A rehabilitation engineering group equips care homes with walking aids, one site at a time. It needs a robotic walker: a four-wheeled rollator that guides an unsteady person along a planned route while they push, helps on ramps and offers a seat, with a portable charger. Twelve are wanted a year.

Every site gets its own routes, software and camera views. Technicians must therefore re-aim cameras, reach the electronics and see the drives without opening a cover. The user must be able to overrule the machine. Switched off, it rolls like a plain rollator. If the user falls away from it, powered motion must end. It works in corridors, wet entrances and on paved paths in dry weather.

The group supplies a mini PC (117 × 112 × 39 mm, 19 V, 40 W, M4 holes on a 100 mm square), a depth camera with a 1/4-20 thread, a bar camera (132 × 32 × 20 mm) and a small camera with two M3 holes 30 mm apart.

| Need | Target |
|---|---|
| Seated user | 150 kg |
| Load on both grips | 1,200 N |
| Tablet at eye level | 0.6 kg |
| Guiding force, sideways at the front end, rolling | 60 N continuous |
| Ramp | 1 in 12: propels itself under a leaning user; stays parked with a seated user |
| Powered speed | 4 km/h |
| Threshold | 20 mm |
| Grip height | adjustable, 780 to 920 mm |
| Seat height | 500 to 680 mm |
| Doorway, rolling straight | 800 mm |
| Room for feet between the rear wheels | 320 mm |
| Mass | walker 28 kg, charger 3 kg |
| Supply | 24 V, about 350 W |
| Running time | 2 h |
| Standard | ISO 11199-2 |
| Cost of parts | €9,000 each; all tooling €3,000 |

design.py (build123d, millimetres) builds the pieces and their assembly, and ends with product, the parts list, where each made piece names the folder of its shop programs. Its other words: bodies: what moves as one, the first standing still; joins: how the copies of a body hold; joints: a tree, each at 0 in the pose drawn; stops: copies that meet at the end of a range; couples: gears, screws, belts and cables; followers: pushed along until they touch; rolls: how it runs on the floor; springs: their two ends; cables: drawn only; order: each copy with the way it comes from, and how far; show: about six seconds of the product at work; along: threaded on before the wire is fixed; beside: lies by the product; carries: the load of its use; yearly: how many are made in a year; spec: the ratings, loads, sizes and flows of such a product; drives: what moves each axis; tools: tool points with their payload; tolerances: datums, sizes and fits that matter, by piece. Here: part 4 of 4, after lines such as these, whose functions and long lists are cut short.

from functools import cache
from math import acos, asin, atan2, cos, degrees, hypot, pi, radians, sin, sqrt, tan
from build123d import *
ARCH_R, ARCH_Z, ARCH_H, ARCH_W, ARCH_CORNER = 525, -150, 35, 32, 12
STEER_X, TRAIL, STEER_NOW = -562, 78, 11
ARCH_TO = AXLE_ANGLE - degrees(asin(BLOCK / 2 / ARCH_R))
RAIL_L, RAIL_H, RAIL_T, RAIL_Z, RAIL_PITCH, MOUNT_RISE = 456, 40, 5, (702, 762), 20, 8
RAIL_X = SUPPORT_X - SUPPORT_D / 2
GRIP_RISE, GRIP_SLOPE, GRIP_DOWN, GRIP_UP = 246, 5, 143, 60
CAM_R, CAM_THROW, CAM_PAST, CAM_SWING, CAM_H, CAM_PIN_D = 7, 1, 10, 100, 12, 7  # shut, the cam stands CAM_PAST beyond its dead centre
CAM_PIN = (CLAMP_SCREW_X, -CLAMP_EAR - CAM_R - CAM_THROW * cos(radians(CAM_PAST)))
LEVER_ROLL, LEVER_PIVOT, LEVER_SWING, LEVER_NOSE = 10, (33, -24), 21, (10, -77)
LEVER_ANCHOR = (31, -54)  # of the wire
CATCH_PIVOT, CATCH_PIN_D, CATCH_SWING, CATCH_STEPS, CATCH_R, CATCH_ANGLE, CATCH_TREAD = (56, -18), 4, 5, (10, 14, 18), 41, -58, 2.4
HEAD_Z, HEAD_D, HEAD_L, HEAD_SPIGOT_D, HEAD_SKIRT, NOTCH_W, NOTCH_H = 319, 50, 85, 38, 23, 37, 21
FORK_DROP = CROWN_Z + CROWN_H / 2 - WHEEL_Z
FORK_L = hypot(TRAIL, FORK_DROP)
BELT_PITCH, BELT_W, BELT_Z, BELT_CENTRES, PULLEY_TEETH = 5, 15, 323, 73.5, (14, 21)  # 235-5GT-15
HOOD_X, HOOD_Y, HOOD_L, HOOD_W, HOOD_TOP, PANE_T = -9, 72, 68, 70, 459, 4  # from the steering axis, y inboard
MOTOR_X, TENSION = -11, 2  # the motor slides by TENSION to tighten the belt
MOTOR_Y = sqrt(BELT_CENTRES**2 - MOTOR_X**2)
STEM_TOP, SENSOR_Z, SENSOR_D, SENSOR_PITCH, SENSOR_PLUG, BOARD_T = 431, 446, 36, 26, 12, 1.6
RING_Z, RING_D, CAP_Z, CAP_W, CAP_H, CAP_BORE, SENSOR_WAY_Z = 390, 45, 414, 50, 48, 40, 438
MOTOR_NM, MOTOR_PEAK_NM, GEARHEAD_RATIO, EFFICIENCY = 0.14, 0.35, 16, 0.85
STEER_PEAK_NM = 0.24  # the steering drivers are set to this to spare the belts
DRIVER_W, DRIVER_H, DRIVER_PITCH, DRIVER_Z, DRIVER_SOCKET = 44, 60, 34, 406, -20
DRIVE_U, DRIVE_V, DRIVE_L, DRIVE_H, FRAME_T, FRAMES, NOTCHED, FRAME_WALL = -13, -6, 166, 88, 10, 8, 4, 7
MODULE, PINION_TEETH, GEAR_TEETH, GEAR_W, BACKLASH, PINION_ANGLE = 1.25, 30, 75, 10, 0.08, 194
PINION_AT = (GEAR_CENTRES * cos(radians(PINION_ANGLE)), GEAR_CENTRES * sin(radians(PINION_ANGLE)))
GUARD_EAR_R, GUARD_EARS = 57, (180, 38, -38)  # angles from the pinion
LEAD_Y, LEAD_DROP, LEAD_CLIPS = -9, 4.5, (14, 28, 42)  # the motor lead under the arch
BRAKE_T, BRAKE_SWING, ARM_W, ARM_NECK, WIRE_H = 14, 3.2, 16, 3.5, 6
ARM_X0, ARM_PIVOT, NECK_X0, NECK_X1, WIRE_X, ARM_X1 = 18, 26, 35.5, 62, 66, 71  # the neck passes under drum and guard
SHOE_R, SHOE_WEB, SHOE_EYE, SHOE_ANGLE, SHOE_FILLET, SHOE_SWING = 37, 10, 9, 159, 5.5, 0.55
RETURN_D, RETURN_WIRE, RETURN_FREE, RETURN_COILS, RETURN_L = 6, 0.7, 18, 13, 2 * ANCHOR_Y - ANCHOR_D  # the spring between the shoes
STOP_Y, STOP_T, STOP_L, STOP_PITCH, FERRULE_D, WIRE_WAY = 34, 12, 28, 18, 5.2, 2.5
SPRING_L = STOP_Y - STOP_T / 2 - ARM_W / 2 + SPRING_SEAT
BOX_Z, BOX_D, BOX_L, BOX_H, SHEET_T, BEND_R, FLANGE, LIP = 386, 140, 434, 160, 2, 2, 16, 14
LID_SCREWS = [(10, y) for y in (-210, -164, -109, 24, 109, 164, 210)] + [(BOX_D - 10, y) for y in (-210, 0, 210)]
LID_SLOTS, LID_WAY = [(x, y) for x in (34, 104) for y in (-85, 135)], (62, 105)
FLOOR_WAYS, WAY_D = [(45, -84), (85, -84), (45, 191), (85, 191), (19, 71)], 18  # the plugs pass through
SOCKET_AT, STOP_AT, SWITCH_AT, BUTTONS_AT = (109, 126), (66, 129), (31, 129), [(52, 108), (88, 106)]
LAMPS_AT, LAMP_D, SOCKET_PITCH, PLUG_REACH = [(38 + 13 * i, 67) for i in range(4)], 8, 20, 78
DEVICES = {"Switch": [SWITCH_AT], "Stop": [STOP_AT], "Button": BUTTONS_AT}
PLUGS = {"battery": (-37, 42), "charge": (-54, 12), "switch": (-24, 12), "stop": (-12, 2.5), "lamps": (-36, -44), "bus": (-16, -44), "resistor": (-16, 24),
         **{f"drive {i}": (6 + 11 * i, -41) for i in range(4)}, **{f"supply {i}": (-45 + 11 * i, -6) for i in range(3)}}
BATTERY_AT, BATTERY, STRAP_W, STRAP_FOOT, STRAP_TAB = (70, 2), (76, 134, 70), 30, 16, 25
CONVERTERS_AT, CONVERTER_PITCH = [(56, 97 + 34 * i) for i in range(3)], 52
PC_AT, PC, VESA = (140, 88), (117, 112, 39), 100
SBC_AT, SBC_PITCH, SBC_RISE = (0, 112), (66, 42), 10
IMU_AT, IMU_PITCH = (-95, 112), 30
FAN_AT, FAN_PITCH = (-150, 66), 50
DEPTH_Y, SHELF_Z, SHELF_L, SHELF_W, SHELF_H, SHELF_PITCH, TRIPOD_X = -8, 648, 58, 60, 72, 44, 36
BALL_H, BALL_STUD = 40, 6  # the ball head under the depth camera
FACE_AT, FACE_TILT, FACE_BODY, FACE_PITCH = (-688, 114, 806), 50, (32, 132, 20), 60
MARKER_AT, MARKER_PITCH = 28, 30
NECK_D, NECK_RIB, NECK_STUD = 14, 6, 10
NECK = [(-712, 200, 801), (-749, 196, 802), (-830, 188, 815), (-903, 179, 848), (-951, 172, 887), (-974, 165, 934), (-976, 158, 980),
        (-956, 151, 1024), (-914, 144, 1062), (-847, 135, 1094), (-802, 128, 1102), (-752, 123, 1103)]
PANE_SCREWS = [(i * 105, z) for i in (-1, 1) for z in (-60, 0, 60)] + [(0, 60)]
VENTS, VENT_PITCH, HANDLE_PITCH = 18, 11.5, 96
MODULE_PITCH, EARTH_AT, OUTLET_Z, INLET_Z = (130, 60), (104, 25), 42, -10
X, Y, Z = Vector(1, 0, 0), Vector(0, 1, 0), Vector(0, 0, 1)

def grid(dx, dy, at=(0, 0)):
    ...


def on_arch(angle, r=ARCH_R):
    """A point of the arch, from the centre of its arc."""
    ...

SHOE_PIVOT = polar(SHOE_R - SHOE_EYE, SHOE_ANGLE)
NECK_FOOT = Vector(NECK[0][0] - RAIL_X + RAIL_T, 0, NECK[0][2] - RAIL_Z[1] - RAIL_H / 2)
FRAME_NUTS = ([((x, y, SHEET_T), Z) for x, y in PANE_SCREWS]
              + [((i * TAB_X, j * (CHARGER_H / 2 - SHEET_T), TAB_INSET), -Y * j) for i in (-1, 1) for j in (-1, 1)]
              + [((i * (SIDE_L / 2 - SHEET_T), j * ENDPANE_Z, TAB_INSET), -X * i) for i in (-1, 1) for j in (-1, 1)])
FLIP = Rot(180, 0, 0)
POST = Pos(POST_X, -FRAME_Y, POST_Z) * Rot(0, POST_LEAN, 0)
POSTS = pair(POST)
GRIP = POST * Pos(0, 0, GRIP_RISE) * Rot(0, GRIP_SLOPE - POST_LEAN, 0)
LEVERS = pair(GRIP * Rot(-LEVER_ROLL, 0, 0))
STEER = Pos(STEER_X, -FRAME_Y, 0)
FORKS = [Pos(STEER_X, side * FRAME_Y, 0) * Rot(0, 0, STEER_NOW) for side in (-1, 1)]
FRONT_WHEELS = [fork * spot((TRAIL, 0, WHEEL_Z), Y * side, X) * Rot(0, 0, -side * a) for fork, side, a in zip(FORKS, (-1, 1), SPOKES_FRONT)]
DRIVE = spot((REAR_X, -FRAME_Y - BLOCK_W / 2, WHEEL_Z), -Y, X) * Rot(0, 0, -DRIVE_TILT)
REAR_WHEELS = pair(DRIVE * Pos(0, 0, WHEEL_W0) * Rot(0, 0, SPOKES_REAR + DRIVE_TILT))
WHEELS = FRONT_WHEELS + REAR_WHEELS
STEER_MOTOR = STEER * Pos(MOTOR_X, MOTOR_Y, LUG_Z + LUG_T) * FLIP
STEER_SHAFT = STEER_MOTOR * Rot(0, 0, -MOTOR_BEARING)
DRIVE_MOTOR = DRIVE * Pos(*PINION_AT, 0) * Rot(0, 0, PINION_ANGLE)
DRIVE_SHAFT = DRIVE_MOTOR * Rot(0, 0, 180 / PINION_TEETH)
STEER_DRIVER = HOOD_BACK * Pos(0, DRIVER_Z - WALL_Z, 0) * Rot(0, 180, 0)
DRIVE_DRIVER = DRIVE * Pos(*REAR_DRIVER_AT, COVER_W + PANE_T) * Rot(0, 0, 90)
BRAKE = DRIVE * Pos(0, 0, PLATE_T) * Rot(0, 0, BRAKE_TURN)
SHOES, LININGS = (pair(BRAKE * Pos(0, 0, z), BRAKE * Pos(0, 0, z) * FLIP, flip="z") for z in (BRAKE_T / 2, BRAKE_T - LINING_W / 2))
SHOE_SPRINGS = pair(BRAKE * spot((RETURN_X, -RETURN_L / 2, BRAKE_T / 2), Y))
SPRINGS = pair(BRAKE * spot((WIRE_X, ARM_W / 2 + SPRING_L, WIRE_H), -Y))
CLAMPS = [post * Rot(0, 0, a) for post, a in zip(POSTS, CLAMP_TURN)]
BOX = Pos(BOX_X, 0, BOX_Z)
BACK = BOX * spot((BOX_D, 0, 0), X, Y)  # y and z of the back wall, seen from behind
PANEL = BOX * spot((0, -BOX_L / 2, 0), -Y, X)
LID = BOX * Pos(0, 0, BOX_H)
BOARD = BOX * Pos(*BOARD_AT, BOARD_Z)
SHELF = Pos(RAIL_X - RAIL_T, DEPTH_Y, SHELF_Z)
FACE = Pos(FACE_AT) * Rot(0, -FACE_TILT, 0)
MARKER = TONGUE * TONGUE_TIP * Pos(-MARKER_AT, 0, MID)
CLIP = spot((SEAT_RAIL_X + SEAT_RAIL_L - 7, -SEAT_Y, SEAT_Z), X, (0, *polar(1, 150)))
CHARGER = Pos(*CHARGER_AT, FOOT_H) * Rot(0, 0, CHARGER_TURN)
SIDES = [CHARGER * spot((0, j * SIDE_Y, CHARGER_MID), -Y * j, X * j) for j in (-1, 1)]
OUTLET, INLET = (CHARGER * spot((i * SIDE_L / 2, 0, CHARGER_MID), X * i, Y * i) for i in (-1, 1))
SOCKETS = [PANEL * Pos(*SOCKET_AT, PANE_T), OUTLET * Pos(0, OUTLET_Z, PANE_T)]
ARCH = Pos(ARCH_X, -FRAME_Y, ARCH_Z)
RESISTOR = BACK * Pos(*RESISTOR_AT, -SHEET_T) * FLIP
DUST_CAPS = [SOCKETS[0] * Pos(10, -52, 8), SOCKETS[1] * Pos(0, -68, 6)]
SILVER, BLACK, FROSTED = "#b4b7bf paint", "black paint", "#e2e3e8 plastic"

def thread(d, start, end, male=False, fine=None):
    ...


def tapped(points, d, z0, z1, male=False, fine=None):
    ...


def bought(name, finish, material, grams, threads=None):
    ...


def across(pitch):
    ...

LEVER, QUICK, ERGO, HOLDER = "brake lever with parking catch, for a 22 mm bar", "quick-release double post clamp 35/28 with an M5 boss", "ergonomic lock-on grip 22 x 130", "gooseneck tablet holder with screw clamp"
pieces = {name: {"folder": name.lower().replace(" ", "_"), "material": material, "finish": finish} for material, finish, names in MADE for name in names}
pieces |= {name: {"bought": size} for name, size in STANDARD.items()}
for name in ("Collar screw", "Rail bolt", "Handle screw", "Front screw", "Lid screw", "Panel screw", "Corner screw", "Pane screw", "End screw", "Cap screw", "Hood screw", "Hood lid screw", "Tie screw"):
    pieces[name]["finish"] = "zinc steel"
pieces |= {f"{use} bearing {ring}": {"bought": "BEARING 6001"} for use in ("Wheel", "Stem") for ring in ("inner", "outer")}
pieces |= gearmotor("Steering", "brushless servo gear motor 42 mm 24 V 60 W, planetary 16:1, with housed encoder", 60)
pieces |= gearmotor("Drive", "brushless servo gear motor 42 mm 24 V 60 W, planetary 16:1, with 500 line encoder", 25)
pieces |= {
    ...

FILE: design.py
    "Ball head": bought("small camera ball head 1/4-20 with locking knob", BLACK, "aluminium", 55, tapped([(0, 0)], 6.35, 0, 8) + tapped([(0, 0)], 6.35, BALL_H, BALL_H + BALL_STUD, True)),
    "Tripod screw": bought("camera screw 1/4-20 x 9", "steel", "steel", 6, tapped([(0, 0)], 6.35, 0, -9, True)),
    "Face camera": bought("bar camera, USB 5 V 2 W", "black plastic", "ABS", 95),
    "Marker camera": bought("colour camera, USB 5 V 1 W", "black plastic", "ABS", 45, tapped([(0, i * MARKER_PITCH / 2) for i in (-1, 1)], 3, 0, 7)),
    "Neck clamp": bought(HOLDER, "black plastic", "PA6-GF30", 60, thread(8, (44, 0, -14), (58, 0, -14)) + thread(8, NECK_FOOT, NECK_FOOT + X * (NECK_STUD + 2))),
    "Clamp screw": bought(HOLDER, "black plastic", "steel", 30, tapped([(0, 0)], 8, 5, 58, True)),
    "Gooseneck": bought(HOLDER, BLACK, "steel", 380, [t for end in (Vector(), Vector(NECK[-1]) - Vector(NECK[0])) for t in thread(8, end, end + X * NECK_STUD, True)]),
    "Tablet holder": bought(HOLDER, "black plastic", "ABS", 120, thread(8, (0, 0, 0), (NECK_STUD + 2, 0, 0))),
    "Charger handle": bought("bar handle 12 x 156, posts 96 apart", "stainless steel", "stainless steel", 90, tapped(across(HANDLE_PITCH), 4, 0, 12)),
    "Charger module": bought("enclosed lithium-ion charger 230 V to 29.4 V 4 A, with fuse and red lamp", "aluminium", "aluminium", 750, tapped(grid(*MODULE_PITCH), 4, 0, 7)),
    "Gland": {"bought": "GLAND M12", "finish": "black plastic"}}


# ---------------------------------------------------------------- bodies, joins and joints
def own(name, side, each=1):
    """The copies of a piece on one side (0 left, 1 right) or in one wheel (0, 1 front, 2, 3 rear)."""
    return [f"{name}-{side * each + i + 1}" for i in range(each)]


def one(name, side=0):
    return f"{name}-{side + 1}"


def xyz(v):
    return [round(c, 3) for c in v]


def at(frame, x=0, y=0, z=0):
    return (frame * Pos(x, y, z)).position


def axis(frame, x=0, y=0, z=1):
    return at(frame, x, y, z) - at(frame)


def sided(v, side):
    """A point or direction of the left side, or its image on the right."""
    v = Vector(v)
    return Vector(v.X, -v.Y if side else v.Y, v.Z)


def both(**values):
    return {f"{hand} {joint}": value for joint, value in values.items() for hand in HANDS}


def hinge(name, on, where, about, **more):
    return {"name": name, "type": "hinge", "on": on, "moves": name, "at": xyz(where), "axis": xyz(about), **more}


HANDS, INNER_POSTS = ("left", "right"), ("Left inner post-1", "Right inner post-1")
FRAME_STACKS = [own("Notched frame", s, NOTCHED) + own("Housing frame", s, FRAMES - NOTCHED) for s in (0, 1)]
STEER_RATIO, DRIVE_RATIO = PULLEY_TEETH[1] / PULLEY_TEETH[0], GEAR_TEETH / PINION_TEETH
bodies, joins, joints, stops, couples, followers, springs, drives = {"frame": ["Arch-1"]}, [], [], [], [], [], [], []
for s, hand in enumerate(HANDS):
    ones = lambda *names: [one(name, s) for name in names]
    twos = lambda *names: [copy for name in names for copy in own(name, s, 2)]
    wheel = lambda w: [one("Rim", w), one("Tyre", w), *own("Wheel bearing outer", w, 2)]
    steering, front, rear, handle, clamp, lever, catch, brake = (f"{hand} {part}" for part in ("steering", "front wheel", "rear wheel", "handle", "clamp", "lever", "catch", "brake"))
    shoes = {f"{hand} upper shoe": 2 * s, f"{hand} lower shoe": 2 * s + 1}
    bodies |= {
        steering: ones("Fork crown", "Caster stem", "Stem pulley", "Pulley dowel", "Stem spacer", "Stem washer", "Stem nut", "Magnet holder", "Magnet", "Front axle", "Hub spacer", "Fork screw", "Axle lever")
        + twos("Fork arm", "Stem bearing inner", "Fork spacer", "Wheel bearing inner"),
        front: wheel(s), f"{hand} steering shaft": ones("Steering shaft", "Motor pulley", "Pulley set screw"),
        rear: wheel(s + 2) + ones("Wheel gear", "Spoke disc", "Hub cap") + [copy for part in ("screw", "insert", "dowel") for copy in own(f"Gear {part}", s, 3)],
        f"{hand} drive shaft": ones("Drive shaft", "Pinion", "Pinion set screw"),
        handle: [INNER_POSTS[s], *twos("Handle screw")] + ones("Guide plug", "Plug pin", "Handle head", "Grip bar", "Bar plug", "Grip", "Grip end", "Lever perch"),
        clamp: ones("Clamp lever"), lever: ones("Lever blade"), catch: ones("Lever yoke", "Parking catch"), brake: ones("Brake arm", "Cable nipple"),
        **{shoe: [one(name, i) for name in ("Brake shoe", "Brake lining", "Spring anchor")] for shoe, i in shoes.items()}}
    # All welds are TIG; the tubes are sized for the soft zone beside them. Screws without a locknut get thread locker, except near acrylic.
    # Hoods and housing frames are solvent-cemented, sensor ring, magnet and its holder set in retaining compound, and linings, discs and belt guards bonded with epoxy.
    # Grip and perch are drawn tight by screws of their own, and a light spring in the lever holds its yoke open; these are left out
    joins += [[*ones(a, b), how] for a, b, how in (
        ("Caster head", "Arch", "weld"), ("Axle block", "Arch", "weld"), ("Outer post", "Arch", "weld"), ("Upright", "Outer post", "weld"), ("Post web", "Upright", "weld"),
        ("Post web", "Outer post", "weld"), ("Packer", "Upright", "weld"), ("Packer", "Arch", "weld"),
        ("Saddle", "Upright", "weld"), ("Motor lug", "Caster head", "weld"), ("Reflector", "Caster head", "glue"),
        ("Post clamp", "Outer post", "clamp"), ("Grip bar", "Handle head", "clamp"),
        ("Support core", "Rail support", "weld"), ("Rail plug", "Seat rail", "press"), ("Support plug", "Rail support", "press"),
        ("Bar plug", "Grip bar", "press"), ("Grip", "Grip bar", "clamp"), ("Lever perch", "Grip bar", "clamp"),
        ("Parking catch", "Lever yoke", "press"), ("Caster stem", "Fork crown", "press"),
        ("Pulley dowel", "Fork crown", "press"), ("Magnet holder", "Caster stem", "glue"), ("Magnet", "Magnet holder", "glue"), ("Sensor ring", "Caster head", "glue"),
        ("Spoke disc", "Wheel gear", "glue"), ("Hood front", "Hood deck", "glue"), ("Hood back", "Hood deck", "glue"))]
    joins += [[a, b, how] for first, second, how in (("Brake lining", "Brake shoe", "glue"), ("Spring anchor", "Brake shoe", "press"), ("Lid block", "Hood side", "glue"))
              for a, b in zip(twos(first), twos(second))]
    joins += [[a, b, "glue"] for a, b in zip(FRAME_STACKS[s], FRAME_STACKS[s][1:])] + [[one("Arch seal", s), FRAME_STACKS[s][NOTCHED], "glue"]]
    joins += [[copy, base, "press"] for name, base in (("Gear insert", one("Rim", s + 2)), ("Gear dowel", one("Wheel gear", s)), ("Gear dowel", one("Rim", s + 2)))
              for copy in own(name, s, 3)]
    joins += [[INNER_POSTS[s], one("Handle head", s), "weld"], [one("Plug pin", s), INNER_POSTS[s], "press"], [one("Hub cap", s), one("Rim", s + 2), "snap"],
              [one("Eyelet", s), "Seat-1", "crimp"], [f"{hand.title()} belt guard-1", one("Belt case", s), "glue"]]
    joins += [[copy, one("Arch", s), "glue"] for copy in own("Lead clip", s, len(LEAD_CLIPS))]
    joins += [[copy, one("Charger frame", s), "press"] for copy in own("Frame nut", s, len(FRAME_NUTS))]
    joins += [[copy, one(base, s), how] for name, base, how in (("Fork arm", "Fork crown", "weld"), ("Stem bearing outer", "Caster head", "press"), ("Hood side", "Hood deck", "glue"),
                                                               ("Hood side", "Hood front", "glue"), ("Hood side", "Hood back", "glue")) for copy in own(name, s, 2)]
    joints += [
        hinge(steering, "frame", at(FORKS[s], z=HEAD_Z), Z), hinge(front, steering, at(FRONT_WHEELS[s]), axis(FORKS[s], 0, -1, 0)),
        hinge(f"{hand} steering shaft", "frame", sided(at(STEER_MOTOR), s), Z),
        hinge(rear, "frame", at(REAR_WHEELS[s]), -Y), hinge(f"{hand} drive shaft", "frame", sided(at(DRIVE_MOTOR), s), -Y),
        hinge(clamp, "frame", at(CLAMPS[s], *CAM_PIN), axis(POST), range=[0, CAM_SWING], holds_by=ones("Clamp lever", "Post clamp")),
        {"name": handle, "type": "slide", "on": "frame", "moves": handle, "at": xyz(at(POSTS[s])), "axis": xyz(axis(POST)), "range": [-GRIP_DOWN, GRIP_UP],
         "after": {clamp: CAM_SWING}, "holds_by": [one("Post clamp", s), INNER_POSTS[s]]},
        hinge(lever, handle, at(LEVERS[s], LEVER_PIVOT[0], 0, LEVER_PIVOT[1]), axis(LEVERS[s], 0, -1, 0), range=[0, LEVER_SWING], holds_by="hand"),
        hinge(catch, handle, at(LEVERS[s], CATCH_PIVOT[0], 0, CATCH_PIVOT[1]), axis(LEVERS[s], 0, 1, 0), range=[0, CATCH_SWING], after={lever: CATCH_STEPS[0]},
              holds_by=ones("Lever yoke", "Lever blade")),
        hinge(brake, "frame", sided(at(BRAKE, ARM_PIVOT, 0, BRAKE_T / 2), s), -Y, range=[0, BRAKE_SWING]),
        *[hinge(shoe, "frame", at(SHOES[i], *SHOE_PIVOT), Y if i % 2 else -Y, range=[0, SHOE_SWING]) for shoe, i in shoes.items()]]
    stops += [{"joint": handle, "at": -GRIP_DOWN, "between": ones("Guide plug", "Arch")}, {"joint": handle, "at": GRIP_UP, "between": [INNER_POSTS[s], one("Key screw", s)]},
              {"joint": clamp, "at": 0, "between": ones("Clamp lever", "Post clamp")}, {"joint": clamp, "at": CAM_SWING, "between": ones("Clamp lever", "Post screw")},
              {"joint": catch, "at": 0, "between": ones("Lever yoke", "Lever perch")}, {"joint": catch, "at": CATCH_SWING, "between": ones("Lever yoke", "Lever blade")},
              {"joint": lever, "at": 0, "between": ones("Lever blade", "Lever perch")},
              {"joint": lever, "at": LEVER_SWING, "between": ones("Lever blade", "Grip")}]
    followers += [{"joint": shoe, "between": [one("Brake shoe", i), one("Brake arm", s)], "toward": -1} for shoe, i in shoes.items()]
    couples += [{"follows": f"{hand} steering shaft", "drive": steering, "between": ones("Motor pulley", "Stem pulley"), "belt": one("Belt", s)},
                {"follows": f"{hand} drive shaft", "drive": rear, "ratio": -DRIVE_RATIO, "between": ones("Pinion", "Wheel gear")},
                # The linings meet the drum at 5 degrees of the lever, after 2.2 mm of wire; from there wire and sheath stretch, and each newton in the wire brakes with 0.11 N m.
                # A hand's 40 N give 12 N m, and the first parking step 18
                {"follows": brake, "drive": lever, "ratio": BRAKE_SWING / LEVER_SWING, "cable": True}]
    springs += [{"copy": one("Brake spring", s), "from": ["frame", xyz(at(SPRINGS[s]))], "to": [brake, xyz(at(SPRINGS[s], z=SPRING_L))]},
                {"copy": one("Shoe spring", s), "from": [f"{hand} lower shoe", xyz(at(SHOE_SPRINGS[s]))], "to": [f"{hand} upper shoe", xyz(at(SHOE_SPRINGS[s], z=RETURN_L))]}]
    drives += [{"joint": joint, "by": ones(f"{use} gearhead", f"{use} shaft"), "rated": round(MOTOR_NM * GEARHEAD_RATIO * ratio * EFFICIENCY, 1),
                "peak": round(peak * GEARHEAD_RATIO * ratio * EFFICIENCY, 1), "speed": speed}
               for joint, use, ratio, peak, speed in ((steering, "Steering", STEER_RATIO, STEER_PEAK_NM, 180), (rear, "Drive", DRIVE_RATIO, MOTOR_PEAK_NM, 480))]
joins += [[copy, one("Rim", w), "press"] for w in range(4) for copy in [one("Tyre", w), *own("Wheel bearing outer", w, 2)]]
LID_NUTS = [[one("Lid nut", i) for i, (x, _) in enumerate(LID_SCREWS) if (x > FLANGE) == back] for back in (False, True)]
joins += [[copy, base, how] for names, base, how in (
    (LID_NUTS[0] + own("Lip nut", 0, 3) + own("Tongue nut", 0, 2), "Box shell-1", "press"), (LID_NUTS[1], "Box back-1", "press"), (own("Strap nut", 0, 2), "Battery strap-1", "press"),
    (["Seat band-1"], "Seat-1", "sew"), (own("Standoff", 0, 4), "Box shell-1", "press"), (own("Standoff", 1, 4), "Box back-1", "press"),
    (own("Floor grommet", 0, len(FLOOR_WAYS)), "Box shell-1", "snap"), (["Lid grommet-1"], "Box lid-1", "snap"), (["Battery pad-1"], "Battery strap-1", "glue"),
    (["Speaker-1"], "Box shell-1", "glue"), (own("Lamp", 0, len(LAMPS_AT)), "Control panel-1", "glue"), (["Cord clip-1"], "Seat rail-1", "clamp"),
    (["Face camera-1"], "Camera cradle-1", "glue"), (["Neck clamp-1"], "Upper rail-1", "clamp"), (own("Foot", 0, 4), "Charger base-1", "glue")) for copy in names]


# ---------------------------------------------------------------- order of assembly
def put(names, way=None, travel=60):
    step = {"put": [names] if isinstance(names, str) else names}
    return step if way is None else {**step, "from": xyz(way), "travel": travel}


def group(name, way, travel, *steps):
    return [{"group": name, "steps": list(steps)}, put(f"@{name}", way, travel)]


def bearing(use, i):
    return [f"{use} bearing outer-{i}", f"{use} bearing inner-{i}"]


def wheel_steps(w):
    out = axis(WHEELS[w])
    return [put(one("Rim", w)), put(bearing("Wheel", 2 * w + 1), -out, 30), put(one("Hub spacer", w), out), put(bearing("Wheel", 2 * w + 2), out, 30),
            {"put": [one("Tyre", w)], "in_place": "opened"}]  # each bead is laid in the well, levered over the flange and pumped onto its seat


def side_frame(s, way):
    inboard = sided(Y, s)
    return group(f"{HANDS[s]} side frame", way, 120, put(one("Arch", s)), put(one("Caster head", s), -X), put(one("Motor lug", s), inboard), put(one("Axle block", s), on_arch(ARCH_TO + 90, 1)),
                 put(one("Outer post", s), axis(POST)), put(one("Packer", s), inboard), put(one("Upright", s), inboard), put(one("Post web", s), inboard), put(one("Saddle", s), Z))


def caster(s):
    inboard, out = sided(Y, s), axis(FRONT_WHEELS[s])
    motor = [one(f"Steering {part}", s) for part in ("gearhead", "motor", "encoder", "shaft")]
    return [
        put(one("Reflector", s), -X), put(bearing("Stem", 2 * s + 2), Z, 30), put(one("Stem spacer", s), -Z, 90), put(bearing("Stem", 2 * s + 1), -Z, 40),
        put(motor, Z, 40), put(own("Steering motor screw", s, 4), -Z, 30), put(one("Motor pulley", s), -Z, 30), put(one("Pulley set screw", s), sided(axis(STEER_SHAFT, 1, 0, 0), s), 20),
        # The belt rises with the fork and slides onto the motor's pulley; the motor is then drawn back in its slots, with both pulleys still in the open.
        *group(f"{HANDS[s]} fork", -Z, 140, put(one("Fork crown", s)), *[put(f"Fork arm-{2 * s + k + 1}", axis(FORKS[s], 0, i, 0)) for k, i in enumerate((-1, 1))],
               put(one("Caster stem", s), -Z, 150), put(one("Pulley dowel", s), Z, 20), put(one("Stem pulley", s), Z, 130), put(one("Belt", s), Z, 120)),
        put(one("Stem washer", s), Z), put(one("Stem nut", s), Z), put(one("Magnet holder", s), Z, 20), put(one("Magnet", s), Z, 20), put(one("Sensor ring", s), Z),
        *group(f"{HANDS[s]} belt cover", inboard, 110, put(one("Belt case", s)), put(f"{HANDS[s].title()} belt guard-1", -inboard, 30)),
        *group(f"{HANDS[s]} hood", Z, 110, put(one("Hood deck", s)), put(one("Hood back", s), Z), put(one("Hood front", s), Z), put(own("Hood side", s, 2), Z, 110), put(own("Lid block", s, 2), Z, 20),
               {"put": [one("Motor driver", s)], "path": [[-1, 0, 0], [0, 0, 90]]}, put(own("Driver screw", s, 2), X, 20)), put(own("Hood screw", s, 4), Z, 130),
        *group(f"{HANDS[s]} sensor", Z, 40, put(one("Sensor cap", s)), put(one("Sensor board", s), -Z), put(own("Sensor screw", s, 2), -Z)),
        put(f"Cap screw-{2 * s + 1}", -X, 20), put(f"Cap screw-{2 * s + 2}", X, 20),
        put(one("Hood lid", s), Z, 20), put(own("Hood lid screw", s, 2), Z, 20),  # once motor and sensor are plugged in
        *group(f"{HANDS[s]} front wheel set", axis(FORKS[s], TRAIL / FORK_L, 0, -FORK_DROP / FORK_L), 180, *wheel_steps(s), put(one("Front axle", s), out, 80),
               put(f"Fork spacer-{2 * s + 1}", -out, 20), put(f"Fork spacer-{2 * s + 2}", out, 20)),
        put(one("Fork screw", s), out, 30), put(one("Axle lever", s), -out, 30)]


def rear_drive(s):
    out = sided(-Y, s)
    motor = [one(f"Drive {part}", s) for part in ("gearhead", "motor", "encoder", "shaft")]
    return [
        put(own("Lead clip", s, len(LEAD_CLIPS)), -Z, 120),
        put(f"{HANDS[s].title()} drive plate-1", out), put(own("Plate screw", s, 4), out, 30), put(one("Rear axle", s), out), put(one("Axle washer", s), -out), put(one("Axle nut", s), -out),
        put(motor, -out), put(own("Drive motor screw", s, 4), out, 30),
        put(one("Cable stop", s), out), put(own("Stop screw", s, 2), -out, 20), put(one("Brake spring", s), axis(SPRINGS[s]), 20), put(one("Brake arm", s), out, 30),
        *[step for i, name in enumerate(("upper", "lower"), 2 * s) for step in group(
            f"{HANDS[s]} {name} shoe set", out, 30, put(one("Brake shoe", i)), put(one("Spring anchor", i), axis(SHOES[i], 1, 0, 0), 30), put(one("Brake lining", i), axis(SHOES[i], 0, 1, 0), 20))],
        put(own("Brake post", s, 3), out, 30), put(own("Brake screw", s, 3), -out, 100), put(one("Shoe spring", s), out, 20), put(one("Cable nipple", s), axis(SPRINGS[s]), 20),
        put(one("Gear guard", s), out, 30), put(own("Guard screw", s, len(GUARD_EARS)), out, 30),
        put(one("Pinion", s), out), put(one("Pinion set screw", s), sided(axis(DRIVE_SHAFT, 1, 0, 0), s), 30),
        *group(f"{HANDS[s]} drive housing", -out, 100, put(FRAME_STACKS[s][0]), *[put(copy, -out, 20) for copy in FRAME_STACKS[s][1:]], put(one("Arch seal", s), out, 50)),
        *group(f"{HANDS[s]} drive cover", -out, 30, put(one("Housing cover", s)), put(one("Motor driver", s + 2), out), put(own("Driver screw", s + 2, 2), -out, 20)),
        put(own("Tie screw", s, 4), -out, 100),
        *group(f"{HANDS[s]} rear wheel set", out, 80, *wheel_steps(s + 2), put(own("Gear insert", s, 3), -out, 20),
               *group(f"{HANDS[s]} gear set", -out, 30, put(one("Wheel gear", s)), put(one("Spoke disc", s), out, 20)), put(own("Gear screw", s, 3), -out),
               put(own("Gear dowel", s, 3), -out, 30)),  # their holes are reamed through both pieces first; gear and rim then stay a pair
        put(one("Wheel washer", s), out), put(one("Wheel screw", s), out), put(one("Hub cap", s), out)]


def handle_steps(s):
    up, back = axis(POST), axis(GRIP, 1, 0, 0)
    return [*group(f"{HANDS[s]} post", up, 160, put(INNER_POSTS[s]), put(one("Handle head", s), up), put([one(name, s) for name in ("Post clamp", "Clamp lever", "Clamp pin", "Post screw")], -up, 140),
                   put(one("Post liner", s), -up, 130), put(one("Guide plug", s), -up), put(one("Plug pin", s), axis(POST, 1, 0, 0), 40)),
            put(one("Key screw", s), axis(CLAMPS[s], -1, 0, 0), 20),
            put(one("Grip bar", s), back), put(own("Handle screw", s, 2), axis(GRIP), 30), put(one("Bar plug", s), -back, 30),
            put([one(name, s) for name in ("Lever perch", "Lever blade", "Lever yoke", "Parking catch")], back, 200), put([one("Grip", s), one("Grip end", s)], back, 140)]


def socket_steps(i):
    return [put(one("Socket", i), axis(SOCKETS[i]), 30), put(own("Socket screw", i, 2), axis(SOCKETS[i]), 20), put(own("Socket nut", i, 2), -axis(SOCKETS[i]), 20)]


box_steps = [
    put("Box shell-1"), put(LID_NUTS[0], -Z, 20), put(own("Lip nut", 0, 3), -X, 20), put(own("Tongue nut", 0, 2), Z, 20),
    put(own("Floor grommet", 0, len(FLOOR_WAYS)), -Z, 20), put(own("Standoff", 0, 4), -Z, 20), {"put": ["Power board-1"], "path": [[0, 0, 6], [0, -160, 0]]}, put(own("Board screw", 0, 4), Z, 30),
    put("Battery-1", Z, 170), {"group": "strap", "steps": [put("Battery strap-1"), put(own("Strap nut", 0, 2), Z, 20), put("Battery pad-1", -Z, 80)]},
    {"put": ["@strap"], "path": [[0, 0, STRAP_TAB + 5], [0, 300, 0]]}, put(own("Strap screw", 0, 2), -Z, 20),
    put(["Computer converter-1", "Fan converter-1", "PC converter-1"], Z, 170), put(own("Unit screw", 0, 6), -Z, 20),
    *group("marker camera set", -Z, 20, put("Camera tongue-1"), put("Marker camera-1", axis(MARKER)), put(own("Marker screw", 0, 2), -axis(MARKER), 20)), put(own("Tongue screw", 0, 2), -Z, 20),
    put(own("Lower bar", 0, 2) + own("Upper bar", 0, 2), X, 150), put(own("Front screw", 0, 4), -X, 20),
    *group("back wall", X, 70, put("Box back-1"), put(LID_NUTS[1], -Z, 20), put(own("Standoff", 1, 4), X, 20), put("Computer-1", -X), put(own("Board screw", 1, 4), -X, 30), put(["Mini PC-1", "Fan-1"], -X),
           put(own("PC screw", 0, 4) + own("Fan screw", 0, 4), X, 20), put("Inertial unit-1", -X), put(own("Unit screw", 3, 2), X, 20),
           put("Brake resistor-1", -X), put(own("Resistor screw", 0, 2), X, 20), put(own("Resistor nut", 0, 2), -X, 20)), put(own("Lip screw", 0, 3), X, 20),
    put("Box lid-1", Z), put("Lid grommet-1", Z, 20), put(own("Lid screw", 0, len(LID_SCREWS)), Z, 20)]

# Both ends go on last, once all leads are plugged in. For fuses and plugs the control panel tilts out again, without the seat coming off.
box_end_steps = [
    {"group": "panel", "steps": [put("Control panel-1"), put(["Main switch-1", *own("Button", 0, 2), *own("Lamp", 0, 4)], -Y, 40), put(["Stop switch-1", "Stop key-1"], -Y, 40),
                                 put([copy for use, places in DEVICES.items() for copy in own(f"{use} nut", 0, len(places))], Y, 40), *socket_steps(0)]},
    {"put": ["@panel"], "turn": {"at": xyz(at(PANEL, z=PANE_T)), "axis": xyz(X), "angle": 16}, "path": [[0, 0, 10], [0, -80, 0]]}, put(own("Panel screw", 0, 4), -Y, 20),
    {"put": ["Box end-1"], "path": [[0, 6, 0], [0, 0, 10], [0, 60, 0]]}, put(own("Panel screw", 1, 4), Y, 20)]

charger_steps = [
    put("Charger base-1"), put("Charger module-1", Z), put(own("Module screw", 0, 4), -Z, 20), put("Earth screw-1", -Z, 20), put("Earth nut-1", Z, 20), put("Earth nut-2", Z, 20),
    *[step for i, hand in enumerate(HANDS) for step in group(f"{hand} charger side", Z, 60, put(one("Charger frame", i)),
                                                             *[put(copy, axis(SIDES[i], *way), 8) for copy, (_, way) in zip(own("Frame nut", i, len(FRAME_NUTS)), FRAME_NUTS)])],
    put(own("Corner screw", 0, 4), -Z, 20), put(own("Foot", 0, 4), -Z, 20),
    *[step for i in (0, 1) for step in (put(one("Charger pane", i), -axis(SIDES[i])), put(own("Pane screw", i, len(PANE_SCREWS)), -axis(SIDES[i]), 20))],
    put("Outlet pane-1", axis(OUTLET)), put(own("End screw", 0, 4), axis(OUTLET), 20), *socket_steps(1),
    *group("inlet", axis(INLET), 40, put("Inlet pane-1"), put("Gland-1", axis(INLET), 30), put("Gland nut-1", -axis(INLET), 20)), put(own("End screw", 1, 4), axis(INLET), 20),
    *group("charger lid", Z, 30, put("Charger top-1"), put("Charger handle-1", Z), put(own("Pull screw", 0, 2), -Z, 20)), put(own("Corner screw", 1, 4), Z, 20)]

order = [
    *side_frame(0, None),
    *group("seat", Z, 80, put("Seat-1"), put("Seat band-1", Z), put(own("Eyelet", 0, 2), Z, 20), put(own("Seat rail", 0, 2), X, 240), put(own("Rail collar", 0, 2), -X),
           *[step for s in (0, 1) for step in group(f"{HANDS[s]} support", -X, 160, put(one("Rail support", s)), put(one("Support core", s), X, 100))],
           put(own("Collar screw", 0, 2), Z, 20), put(own("Rail plug", 0, 2), X, 20), put(own("Support plug", 0, 2), Z, 20)),
    put(own("Saddle screw", 0, 2), -Z, 30), put("Seat strut-1", Y), put("Strut screw-1", -Y),
    *side_frame(1, -Z), put(own("Saddle screw", 1, 2), -Z, 30), put("Strut screw-2", Y),
    put("Cross bar-1", X, 90), put("Short brace bolt-1", -X), put("Brace nut-1", X, 30), put(own("Bearer", 0, 2), Z, 40), put("Short bearer bolt-1", X, 70),
    put(own("Brace spacer", 0, 2), X), put("Cross bar-2", X, 90), put("Long brace bolt-1", -X, 70), put("Brace nut-2", X, 30), put("Long bearer bolt-1", X, 90),
    put("Centre bolt-1", -X), put("Brace nut-3", X, 30),
    *group("box", -X, 360, *box_steps), put(own("Box bolt", 0, 4), X, 50),
    *caster(0), *caster(1), *rear_drive(0), *rear_drive(1), *handle_steps(0), *handle_steps(1),
    put(["Lower rail-1", "Upper rail-1"], -X), put(own("Rail bolt", 0, 8), X, 40), put(own("Rail nut", 0, 8), -X, 30),
    put("Camera shelf-1", -X), put(own("Shelf screw", 0, 2), -X, 20), put("Ball head-1", Z), put("Tripod screw-1", -Z, 20), put("Depth camera-1", Z),
    *group("face camera set", Z, 60, put("Camera cradle-1"), put("Face camera-1", -Y, 170)), put(own("Cradle screw", 0, 2), X, 20),
    put(["Neck clamp-1", "Clamp screw-1", "Gooseneck-1", "Tablet holder-1"], Z), put("Speaker-1", -X), put("Cord clip-1", X, 30),
    *box_end_steps,
    *group("charger", Z, 60, *charger_steps), *[put(one(name, i), axis(SOCKETS[i]), 30) for name in ("Plug", "Dust cap") for i in (0, 1)]]

# ---------------------------------------------------------------- cables
# Battery rail: 24 V from the pack (30 A) to the power board; the charger's 29.4 V, 4 A joins it through the socket, a diode and the logic rail's fuse.
# Logic rail: 24 V, 2.7 A, with a 7.5 A fuse of its own, through the main switch; it feeds the converters (5 V 3 A computer and inertial unit, 12 V 1 A fan, 19 V 3 A mini PC).
# Motor rail: 24 V, 12 A (27 A for seconds), through a 30 A fuse and two relays in series, whose coils hang on the logic rail behind the pull-cord stop.
# The first relay charges the drivers through 22 ohms and a 0.16 A resettable fuse, and the second closes half a second later. The computer reads the key and the link between them, and so finds a welded contact.
# Pulling the key, or plugging in the live charger, drops both relays. The rail then lies on the 1 ohm brake resistor, through the main switch's second pole,
# and the motors slow the walker to a creep, also after a blown logic fuse or a cut-off pack. Switched off, it rolls free as a plain rollator.
# Each motor (3 A; peaks of 8 A at the rear, 5.5 A in front) and its encoder hang on the driver in their housing.
# One four-core lead (1.25 mm2 pair and CAN) runs to each driver, behind a fuse of its own (10 A at the rear, 7.5 A in front).
# Each steering angle sensor hangs on that side's driver. The three cameras hang on the mini PC by USB; the two buttons on the computer's inputs.
# The four lamps show charger, logic rail, motor rail and stop key. The hand brakes are Bowden cables; the speaker is wireless.
# Each lead holds all the cores of its device, and the small plugs at its ends are left out; the mains lead is cut short of its plug
def lead(d, finish, *points, side=0, first="frame", last="frame", start=None, end=None):
    points = [sided(p, side) for p in points]
    ways = [points[min(i + 1, len(points) - 1)] - points[max(i - 1, 0)] for i in range(len(points))]
    ways[0], ways[-1] = (ways[i] if way is None else sided(way, side) for i, way in ((0, start), (-1, end)))
    on = [first, *["frame"] * (len(points) - 2), last]
    return {"d": d, "finish": finish, "through": [[body, xyz(p), xyz(way.normalized())] for body, p, way in zip(on, points, ways)]}


def path(frame, *points):
    return [at(frame, *p) for p in points]


def from_plug(name, rise):
    return path(BOARD, (*PLUGS[name], BOARD_T), (*PLUGS[name], BOARD_T + rise))


def down_through(x, y):
    return path(BOX, (x, y, 12), (x, y, 1), (x, y, -8))


def behind(place, depth, slack=12):
    return path(PANEL, (*place, PANE_T - depth - slack), (*place, PANE_T - depth))


def under_arch(angle, y=0, drop=4):
    return at(ARCH, y=y) + on_arch(angle, ARCH_R - ARCH_H / 2 - drop)


def coil(z, y0, y1, turns, phase=0):
    """Loose turns round a camera rail."""
    steps = round(6 * turns)
    return [Vector(RAIL_X - RAIL_T / 2 + 15 * cos(a), y0 + (y1 - y0) * i / steps, z + 30 * sin(a)) for i in range(steps + 1) for a in [radians(phase + 60 * i)]]


def pc_port(i):
    return path(BOX, *[(BOX_D - SHEET_T - 20, PC_AT[0] - PC[0] / 2 + y, PC_AT[1] + 19 * (i - 2)) for y in (-14, 4)])


RED, GREY, DARK = "#a01824 plastic", "#c4c4c0 plastic", "black rubber"
cables = []
for s, hand in enumerate(HANDS):
    mirrored = lambda points: [sided(p, s) for p in points]
    loop = [(-304, -277, 774), (-346, -276, 703), (-385, -275, 613), (-412, -275, 532), (-423, -275, 456), (-414, -275, 400)] if s == 0 else \
           [(-285, -270, 800), (-361, -275, 758), (-420, -275, 705), (-455, -275, 632), (-462, -275, 520), (-425, -275, 410)]
    sheath = lead(5, GREY, at(LEVERS[0], LEVER_NOSE[0], 0, LEVER_NOSE[1]), *loop, (-392, -273, 364), under_arch(6, -6, 11), under_arch(12, 16, 3), under_arch(21, 21, -11), under_arch(29, 19, -31),
                  under_arch(35, 4, -41), (-20, -264, 270), *path(BRAKE, *[(WIRE_X, STOP_Y + y, WIRE_H) for y in (26, 0)]),
                  side=s, first=f"{hand} handle", start=axis(LEVERS[0], -1, 0, -2), end=axis(SPRINGS[0]))
    anchor, nipple = lead(1.5, "steel", at(LEVERS[0], LEVER_ANCHOR[0], 0, LEVER_ANCHOR[1]), at(SPRINGS[0], z=SPRING_L + ARM_W + 3.5), side=s, first=f"{hand} lever", last=f"{hand} brake",
                              start=axis(LEVERS[0], -2, 0, -1), end=axis(SPRINGS[0]))["through"]
    cables += [sheath, {"d": 1.5, "finish": "steel", "through": [anchor, *sheath["through"], nipple]}]
    over = [[(72, -168, 60), (56, -116, 58), (46, -87, 36)], [(87, -168, 60), (86, -116, 58), (85, -87, 36)]] if s == 0 else \
           [[(96, -170, 66), (92, -90, 90), (70, 0, 92), (46, 120, 74), (45, 182, 44)], [(107, -170, 70), (104, -96, 88), (96, 0, 92), (86, 110, 76), (85, 182, 44)]]
    below = [[(-466, -104, 358), (-496, -160, 358)], [(-420, -104, 358), (-416, -190, 352)]] if s == 0 else [[(-474, -190, 356), (-500, -183, 360)], [(-416, -206, 354)]]
    cables += [lead(6, DARK, *from_plug(f"drive {2 * s}", 22), *path(BOX, *over[0]), *down_through(*FLOOR_WAYS[2 * s]),
                    *mirrored([*below[0], *path(STEER_DRIVER, (0, DRIVER_SOCKET, -16), (0, DRIVER_SOCKET, 2))]), end=-X),
               lead(6, RED, *from_plug(f"drive {2 * s + 1}", 22), *path(BOX, *over[1]), *down_through(*FLOOR_WAYS[2 * s + 1]),
                    *mirrored([*below[1], (-398, -238, 346), *[under_arch(a + before, LEAD_Y, LEAD_DROP) for a in LEAD_CLIPS for before in (-7, 0)], under_arch(44.5, 7, 5), under_arch(47, 19, -2.5),
                               *path(DRIVE, (-42, 17, -46), (-28, 12, -62), (-14, 8, -72)), *path(DRIVE_DRIVER, (0, DRIVER_H / 2, 7))])),
               lead(4, DARK, *path(DRIVE, (PINION_AT[0] + 17, PINION_AT[1] - 12, -70), (-16, -26, -72)), at(DRIVE_DRIVER, -14, DRIVER_H / 2, 7), side=s),
               lead(3, DARK, *path(STEER, (MOTOR_X + 10, MOTOR_Y + 18, 441), (6, HOOD_Y + 22, 443), (13, HOOD_Y + 19, 444)), at(STEER_DRIVER, -14, DRIVER_H / 2, 7), side=s),
               lead(2.5, DARK, *path(STEER, (0, SENSOR_PLUG, SENSOR_Z), (0, 17, SENSOR_WAY_Z + 1.5), (0, CAP_W / 2, SENSOR_WAY_Z), (0, HOOD_Y - HOOD_W / 2 + PANE_T, SENSOR_WAY_Z), (7, 49, 441), (13, 55, 444)),
                    at(STEER_DRIVER, 14, DRIVER_H / 2, 7), side=s)]
CONVERTER_IN, CONVERTER_OUT = ([at(BOX, x + i * 27, y, SHEET_T + 14) for x, y in CONVERTERS_AT] for i in (-1, 1))
SBC = BACK * Pos(*SBC_AT, -SBC_RISE) * FLIP
cables += [lead(6, RED, *from_plug("battery", 20), *path(BOX, (35, -92, 50), (42, BATTERY_AT[1] - BATTERY[1] / 2, 52))),
           lead(4, RED, *from_plug("resistor", 24), at(BOX, 90, -112, 50), *path(RESISTOR, (-31, 0, 22), (-31, 0, 8))),
           lead(5, DARK, *from_plug("charge", 30), *path(BOX, (56, -152, 90), (100, -172, 118)), *behind(SOCKET_AT, 16)),
           lead(4, RED, *from_plug("switch", 40), at(BOX, 38, -168, 112), *behind(SWITCH_AT, 22)),
           lead(3, RED, *from_plug("stop", 40), at(BOX, 68, -160, 112), *behind(STOP_AT, 30)),
           *[lead(2.5, DARK, *from_plug("lamps", 24), at(BOX, place[0], -178, 54), *behind(place, 18)) for place in LAMPS_AT],
           *[lead(2.5, DARK, *path(SBC, (-20, 23.5, 10), (-24, 23.5, 22)), at(BOX, 90, -100, 96), *behind(place, 20, 25)) for place in BUTTONS_AT],
           lead(3, DARK, *from_plug("bus", 30), *path(BOX, (62, -160, 74), (100, -80, 100)), *path(SBC, (-4, 23.5, 22), (0, 23.5, 10))),
           lead(3, DARK, at(BOX, BOX_D - 8, IMU_AT[0], IMU_AT[1] + 14), *path(BOX, (124, -80, 142), (108, -40, 140)), at(SBC, -20, -23.5, 10)),
           *[lead(4, RED, *from_plug(f"supply {i}", 36), *path(BOX, (26 + 8 * i, -100, 84), (24 + 6 * i, 40, 86)), end + Z * 24, end) for i, end in enumerate(CONVERTER_IN)],
           lead(3, DARK, CONVERTER_OUT[0], CONVERTER_OUT[0] + Z * 40, *path(BOX, (90, 40, 96), (100, -40, 102), (118, -62, 100)), at(SBC, -44, 13, 7)),
           lead(2.5, DARK, CONVERTER_OUT[1], CONVERTER_OUT[1] + Z * 50, *path(BOX, (78, 40, 98), (96, -90, 108)), at(BOX, BOX_D - 12, FAN_AT[0] + 20, FAN_AT[1] + 30)),
           lead(4, DARK, CONVERTER_OUT[2], CONVERTER_OUT[2] + Z * 10, *path(BOX, (92, 140, 30), (112, 84, 22), (120, 58, 34)), *pc_port(0)),
           lead(4, "blue plastic", *path(SBC, (-45, 0, 8), (-60, 0, 8)), *path(BOX, (122, -68, 92), (118, -40, 76)), *pc_port(1)),
           lead(3.5, DARK, at(MARKER, 0, 25, 14), (-548, 72, 384), (-535, 78, 360), (-505, 72, 358), *reversed(down_through(*FLOOR_WAYS[4])), *path(BOX, (18, 76, 60), (60, 60, 88), (104, 52, 88)), *pc_port(2))]
INTO_LID = lambda dx: path(LID, *[(LID_WAY[0] + dx, LID_WAY[1], z) for z in (12, 2, -8)])
cables += [lead(3.5, DARK, at(SHELF, 22 - TRIPOD_X, 40, BALL_H + 42), (-694, 40, 734), (-676, 20, 730), (-672, -20, 690), (-700, -70, 654), *coil(RAIL_Z[0], -105, -170, 1, 180), (-690, -168, 732),
                *coil(RAIL_Z[1], -150, -20, 2, 0), (-640, 20, 772), (-560, 70, 700), (-475, 100, 596), *INTO_LID(-2), *path(BOX, (72, 76, 122), (100, 52, 108)), *pc_port(3)),
           lead(3.5, DARK, at(FACE, 0, -FACE_BODY[1] / 2, 0), (-692, 32, 800), *coil(RAIL_Z[1], 20, 56, 1, 120)[1:5], (-650, 62, 752), (-560, 96, 690), (-470, 108, 596), *INTO_LID(2),
                *path(BOX, (78, 80, 134), (102, 54, 127)), *pc_port(4))]
# The safety cord, the caps' tethers, the charge lead and the charger's own wiring
CLIP_EYE = at(CLIP, 42, 14, 0)
cables += [lead(1.5, "#e03040 plastic", at(PANEL, *STOP_AT, PANE_T + 20), (-430, -254, 498), (-410, -266, 484), (-378, -262, 484), (-352, -240, 540), (-330, -231, 584), (-280, -232, 590), (-240, -234, 592), CLIP_EYE),
           lead(1.5, "#e03040 plastic", CLIP_EYE, (-224, -246, 560), (-224, -238, 480), (-224, -226, 345)),
           *[lead(1.5, DARK, at(socket, 0, -10, 4), at(socket, 2, -26, 26), at(cap, 0, 8, 30), at(cap, 0, 0, 22)) for socket, cap in zip(SOCKETS, DUST_CAPS)],
           lead(7, GREY, *path(SOCKETS[0], (0, 0, PLUG_REACH - 12), (0, 0, PLUG_REACH + 6)), (-394, -345, 501), (-384, -385, 450), (-310, -362, 300), (-322, -345, 242), (-368, -300, 165), (-423, -296, 76), (-434, -350, 12),
                (-367, -429, 4), (-269, -452, 4), (-182, -400, 6), (-167, -292, 24), (-258, -267, 36), (-379, -310, 30), (-454, -403, 16), (-440, -458, 6), (-372, -461, 16), (-293, -414, 34),
                (-237, -326, 56), (-212, -258, 56), (-220, -250, 10), (-286, -366, 4), (-339, -476, 16), (-363, -554, 70), *path(SOCKETS[1], (0, 0, PLUG_REACH + 8), (0, 0, PLUG_REACH - 12))),
           lead(6, DARK, *path(CHARGER, (80, 0, 30), (102, 0, 56)), *path(INLET, (0, INLET_Z, -8), (0, INLET_Z, 30)), (56, -859, 42), (162, -874, 12), (253, -888, 4), (324, -946, 4), (414, -960, 4)),
           lead(2.5, "green plastic", *path(CHARGER, (100, 0, 54), (106, 14, 34), (*EARTH_AT, 12))),
           lead(5, RED, *path(CHARGER, (-80, 0, 30), (-98, 0, 44), (-92, 0, 94)), *path(OUTLET, (0, OUTLET_Z, -22), (0, OUTLET_Z, -12)))]

product = {
    "name": "Robotic walker with charger", "yearly": 12, "pieces": pieces, "bodies": bodies, "joins": joins, "joints": joints, "stops": stops, "couples": couples,
    "followers": followers, "springs": springs, "drives": drives, "cables": cables, "order": order,
    "tolerances": {"together": [["Wheel gear", "Rim"]]},
    "rolls": {"along": [-1, 0, 0], "wheels": [[f"{hand} {end} wheel", one("Tyre", s + 2 * i)] for i, end in enumerate(("front", "rear")) for s, hand in enumerate(HANDS)]},
    "beside": ["Charger base-1"],
    "tools": [{"on": "Tablet holder-1", "at": list(NECK[-1]), "payload_kg": 0.6}],
    "carries": [{"on": ["Seat-1"], "newtons": 1470}, {"on": own("Grip", 0, 2), "newtons": 1200}],
    "show": [{"move": both(clamp=CAM_SWING, steering=-STEER_NOW), "seconds": 0.4},
             {"move": both(handle=GRIP_UP - 10), "seconds": 0.6},
             {"move": both(clamp=0), "seconds": 0.3},
             {"move": {"roll": 600}, "seconds": 1.6},
             {"move": both(lever=CATCH_STEPS[1]), "seconds": 0.4},
             {"move": both(catch=CATCH_SWING), "seconds": 0.4},
             {"move": both(catch=0), "seconds": 0.3},
             {"move": {**both(lever=0), "left steering": 45, "right steering": 30}, "seconds": 0.7},
             {"move": {"left steering": -50, "right steering": -65}, "seconds": 0.8},
             {"move": {**both(steering=0, clamp=CAM_SWING), "roll": 0}, "seconds": 1.2},
             {"move": both(handle=0), "seconds": 0.5},
             {"move": both(clamp=0), "seconds": 0.3}],
    "spec": {"grams": 25500, "volts": 24, "watts": 350}}  # an estimate: walker 23 kg, charger 2.5 kg
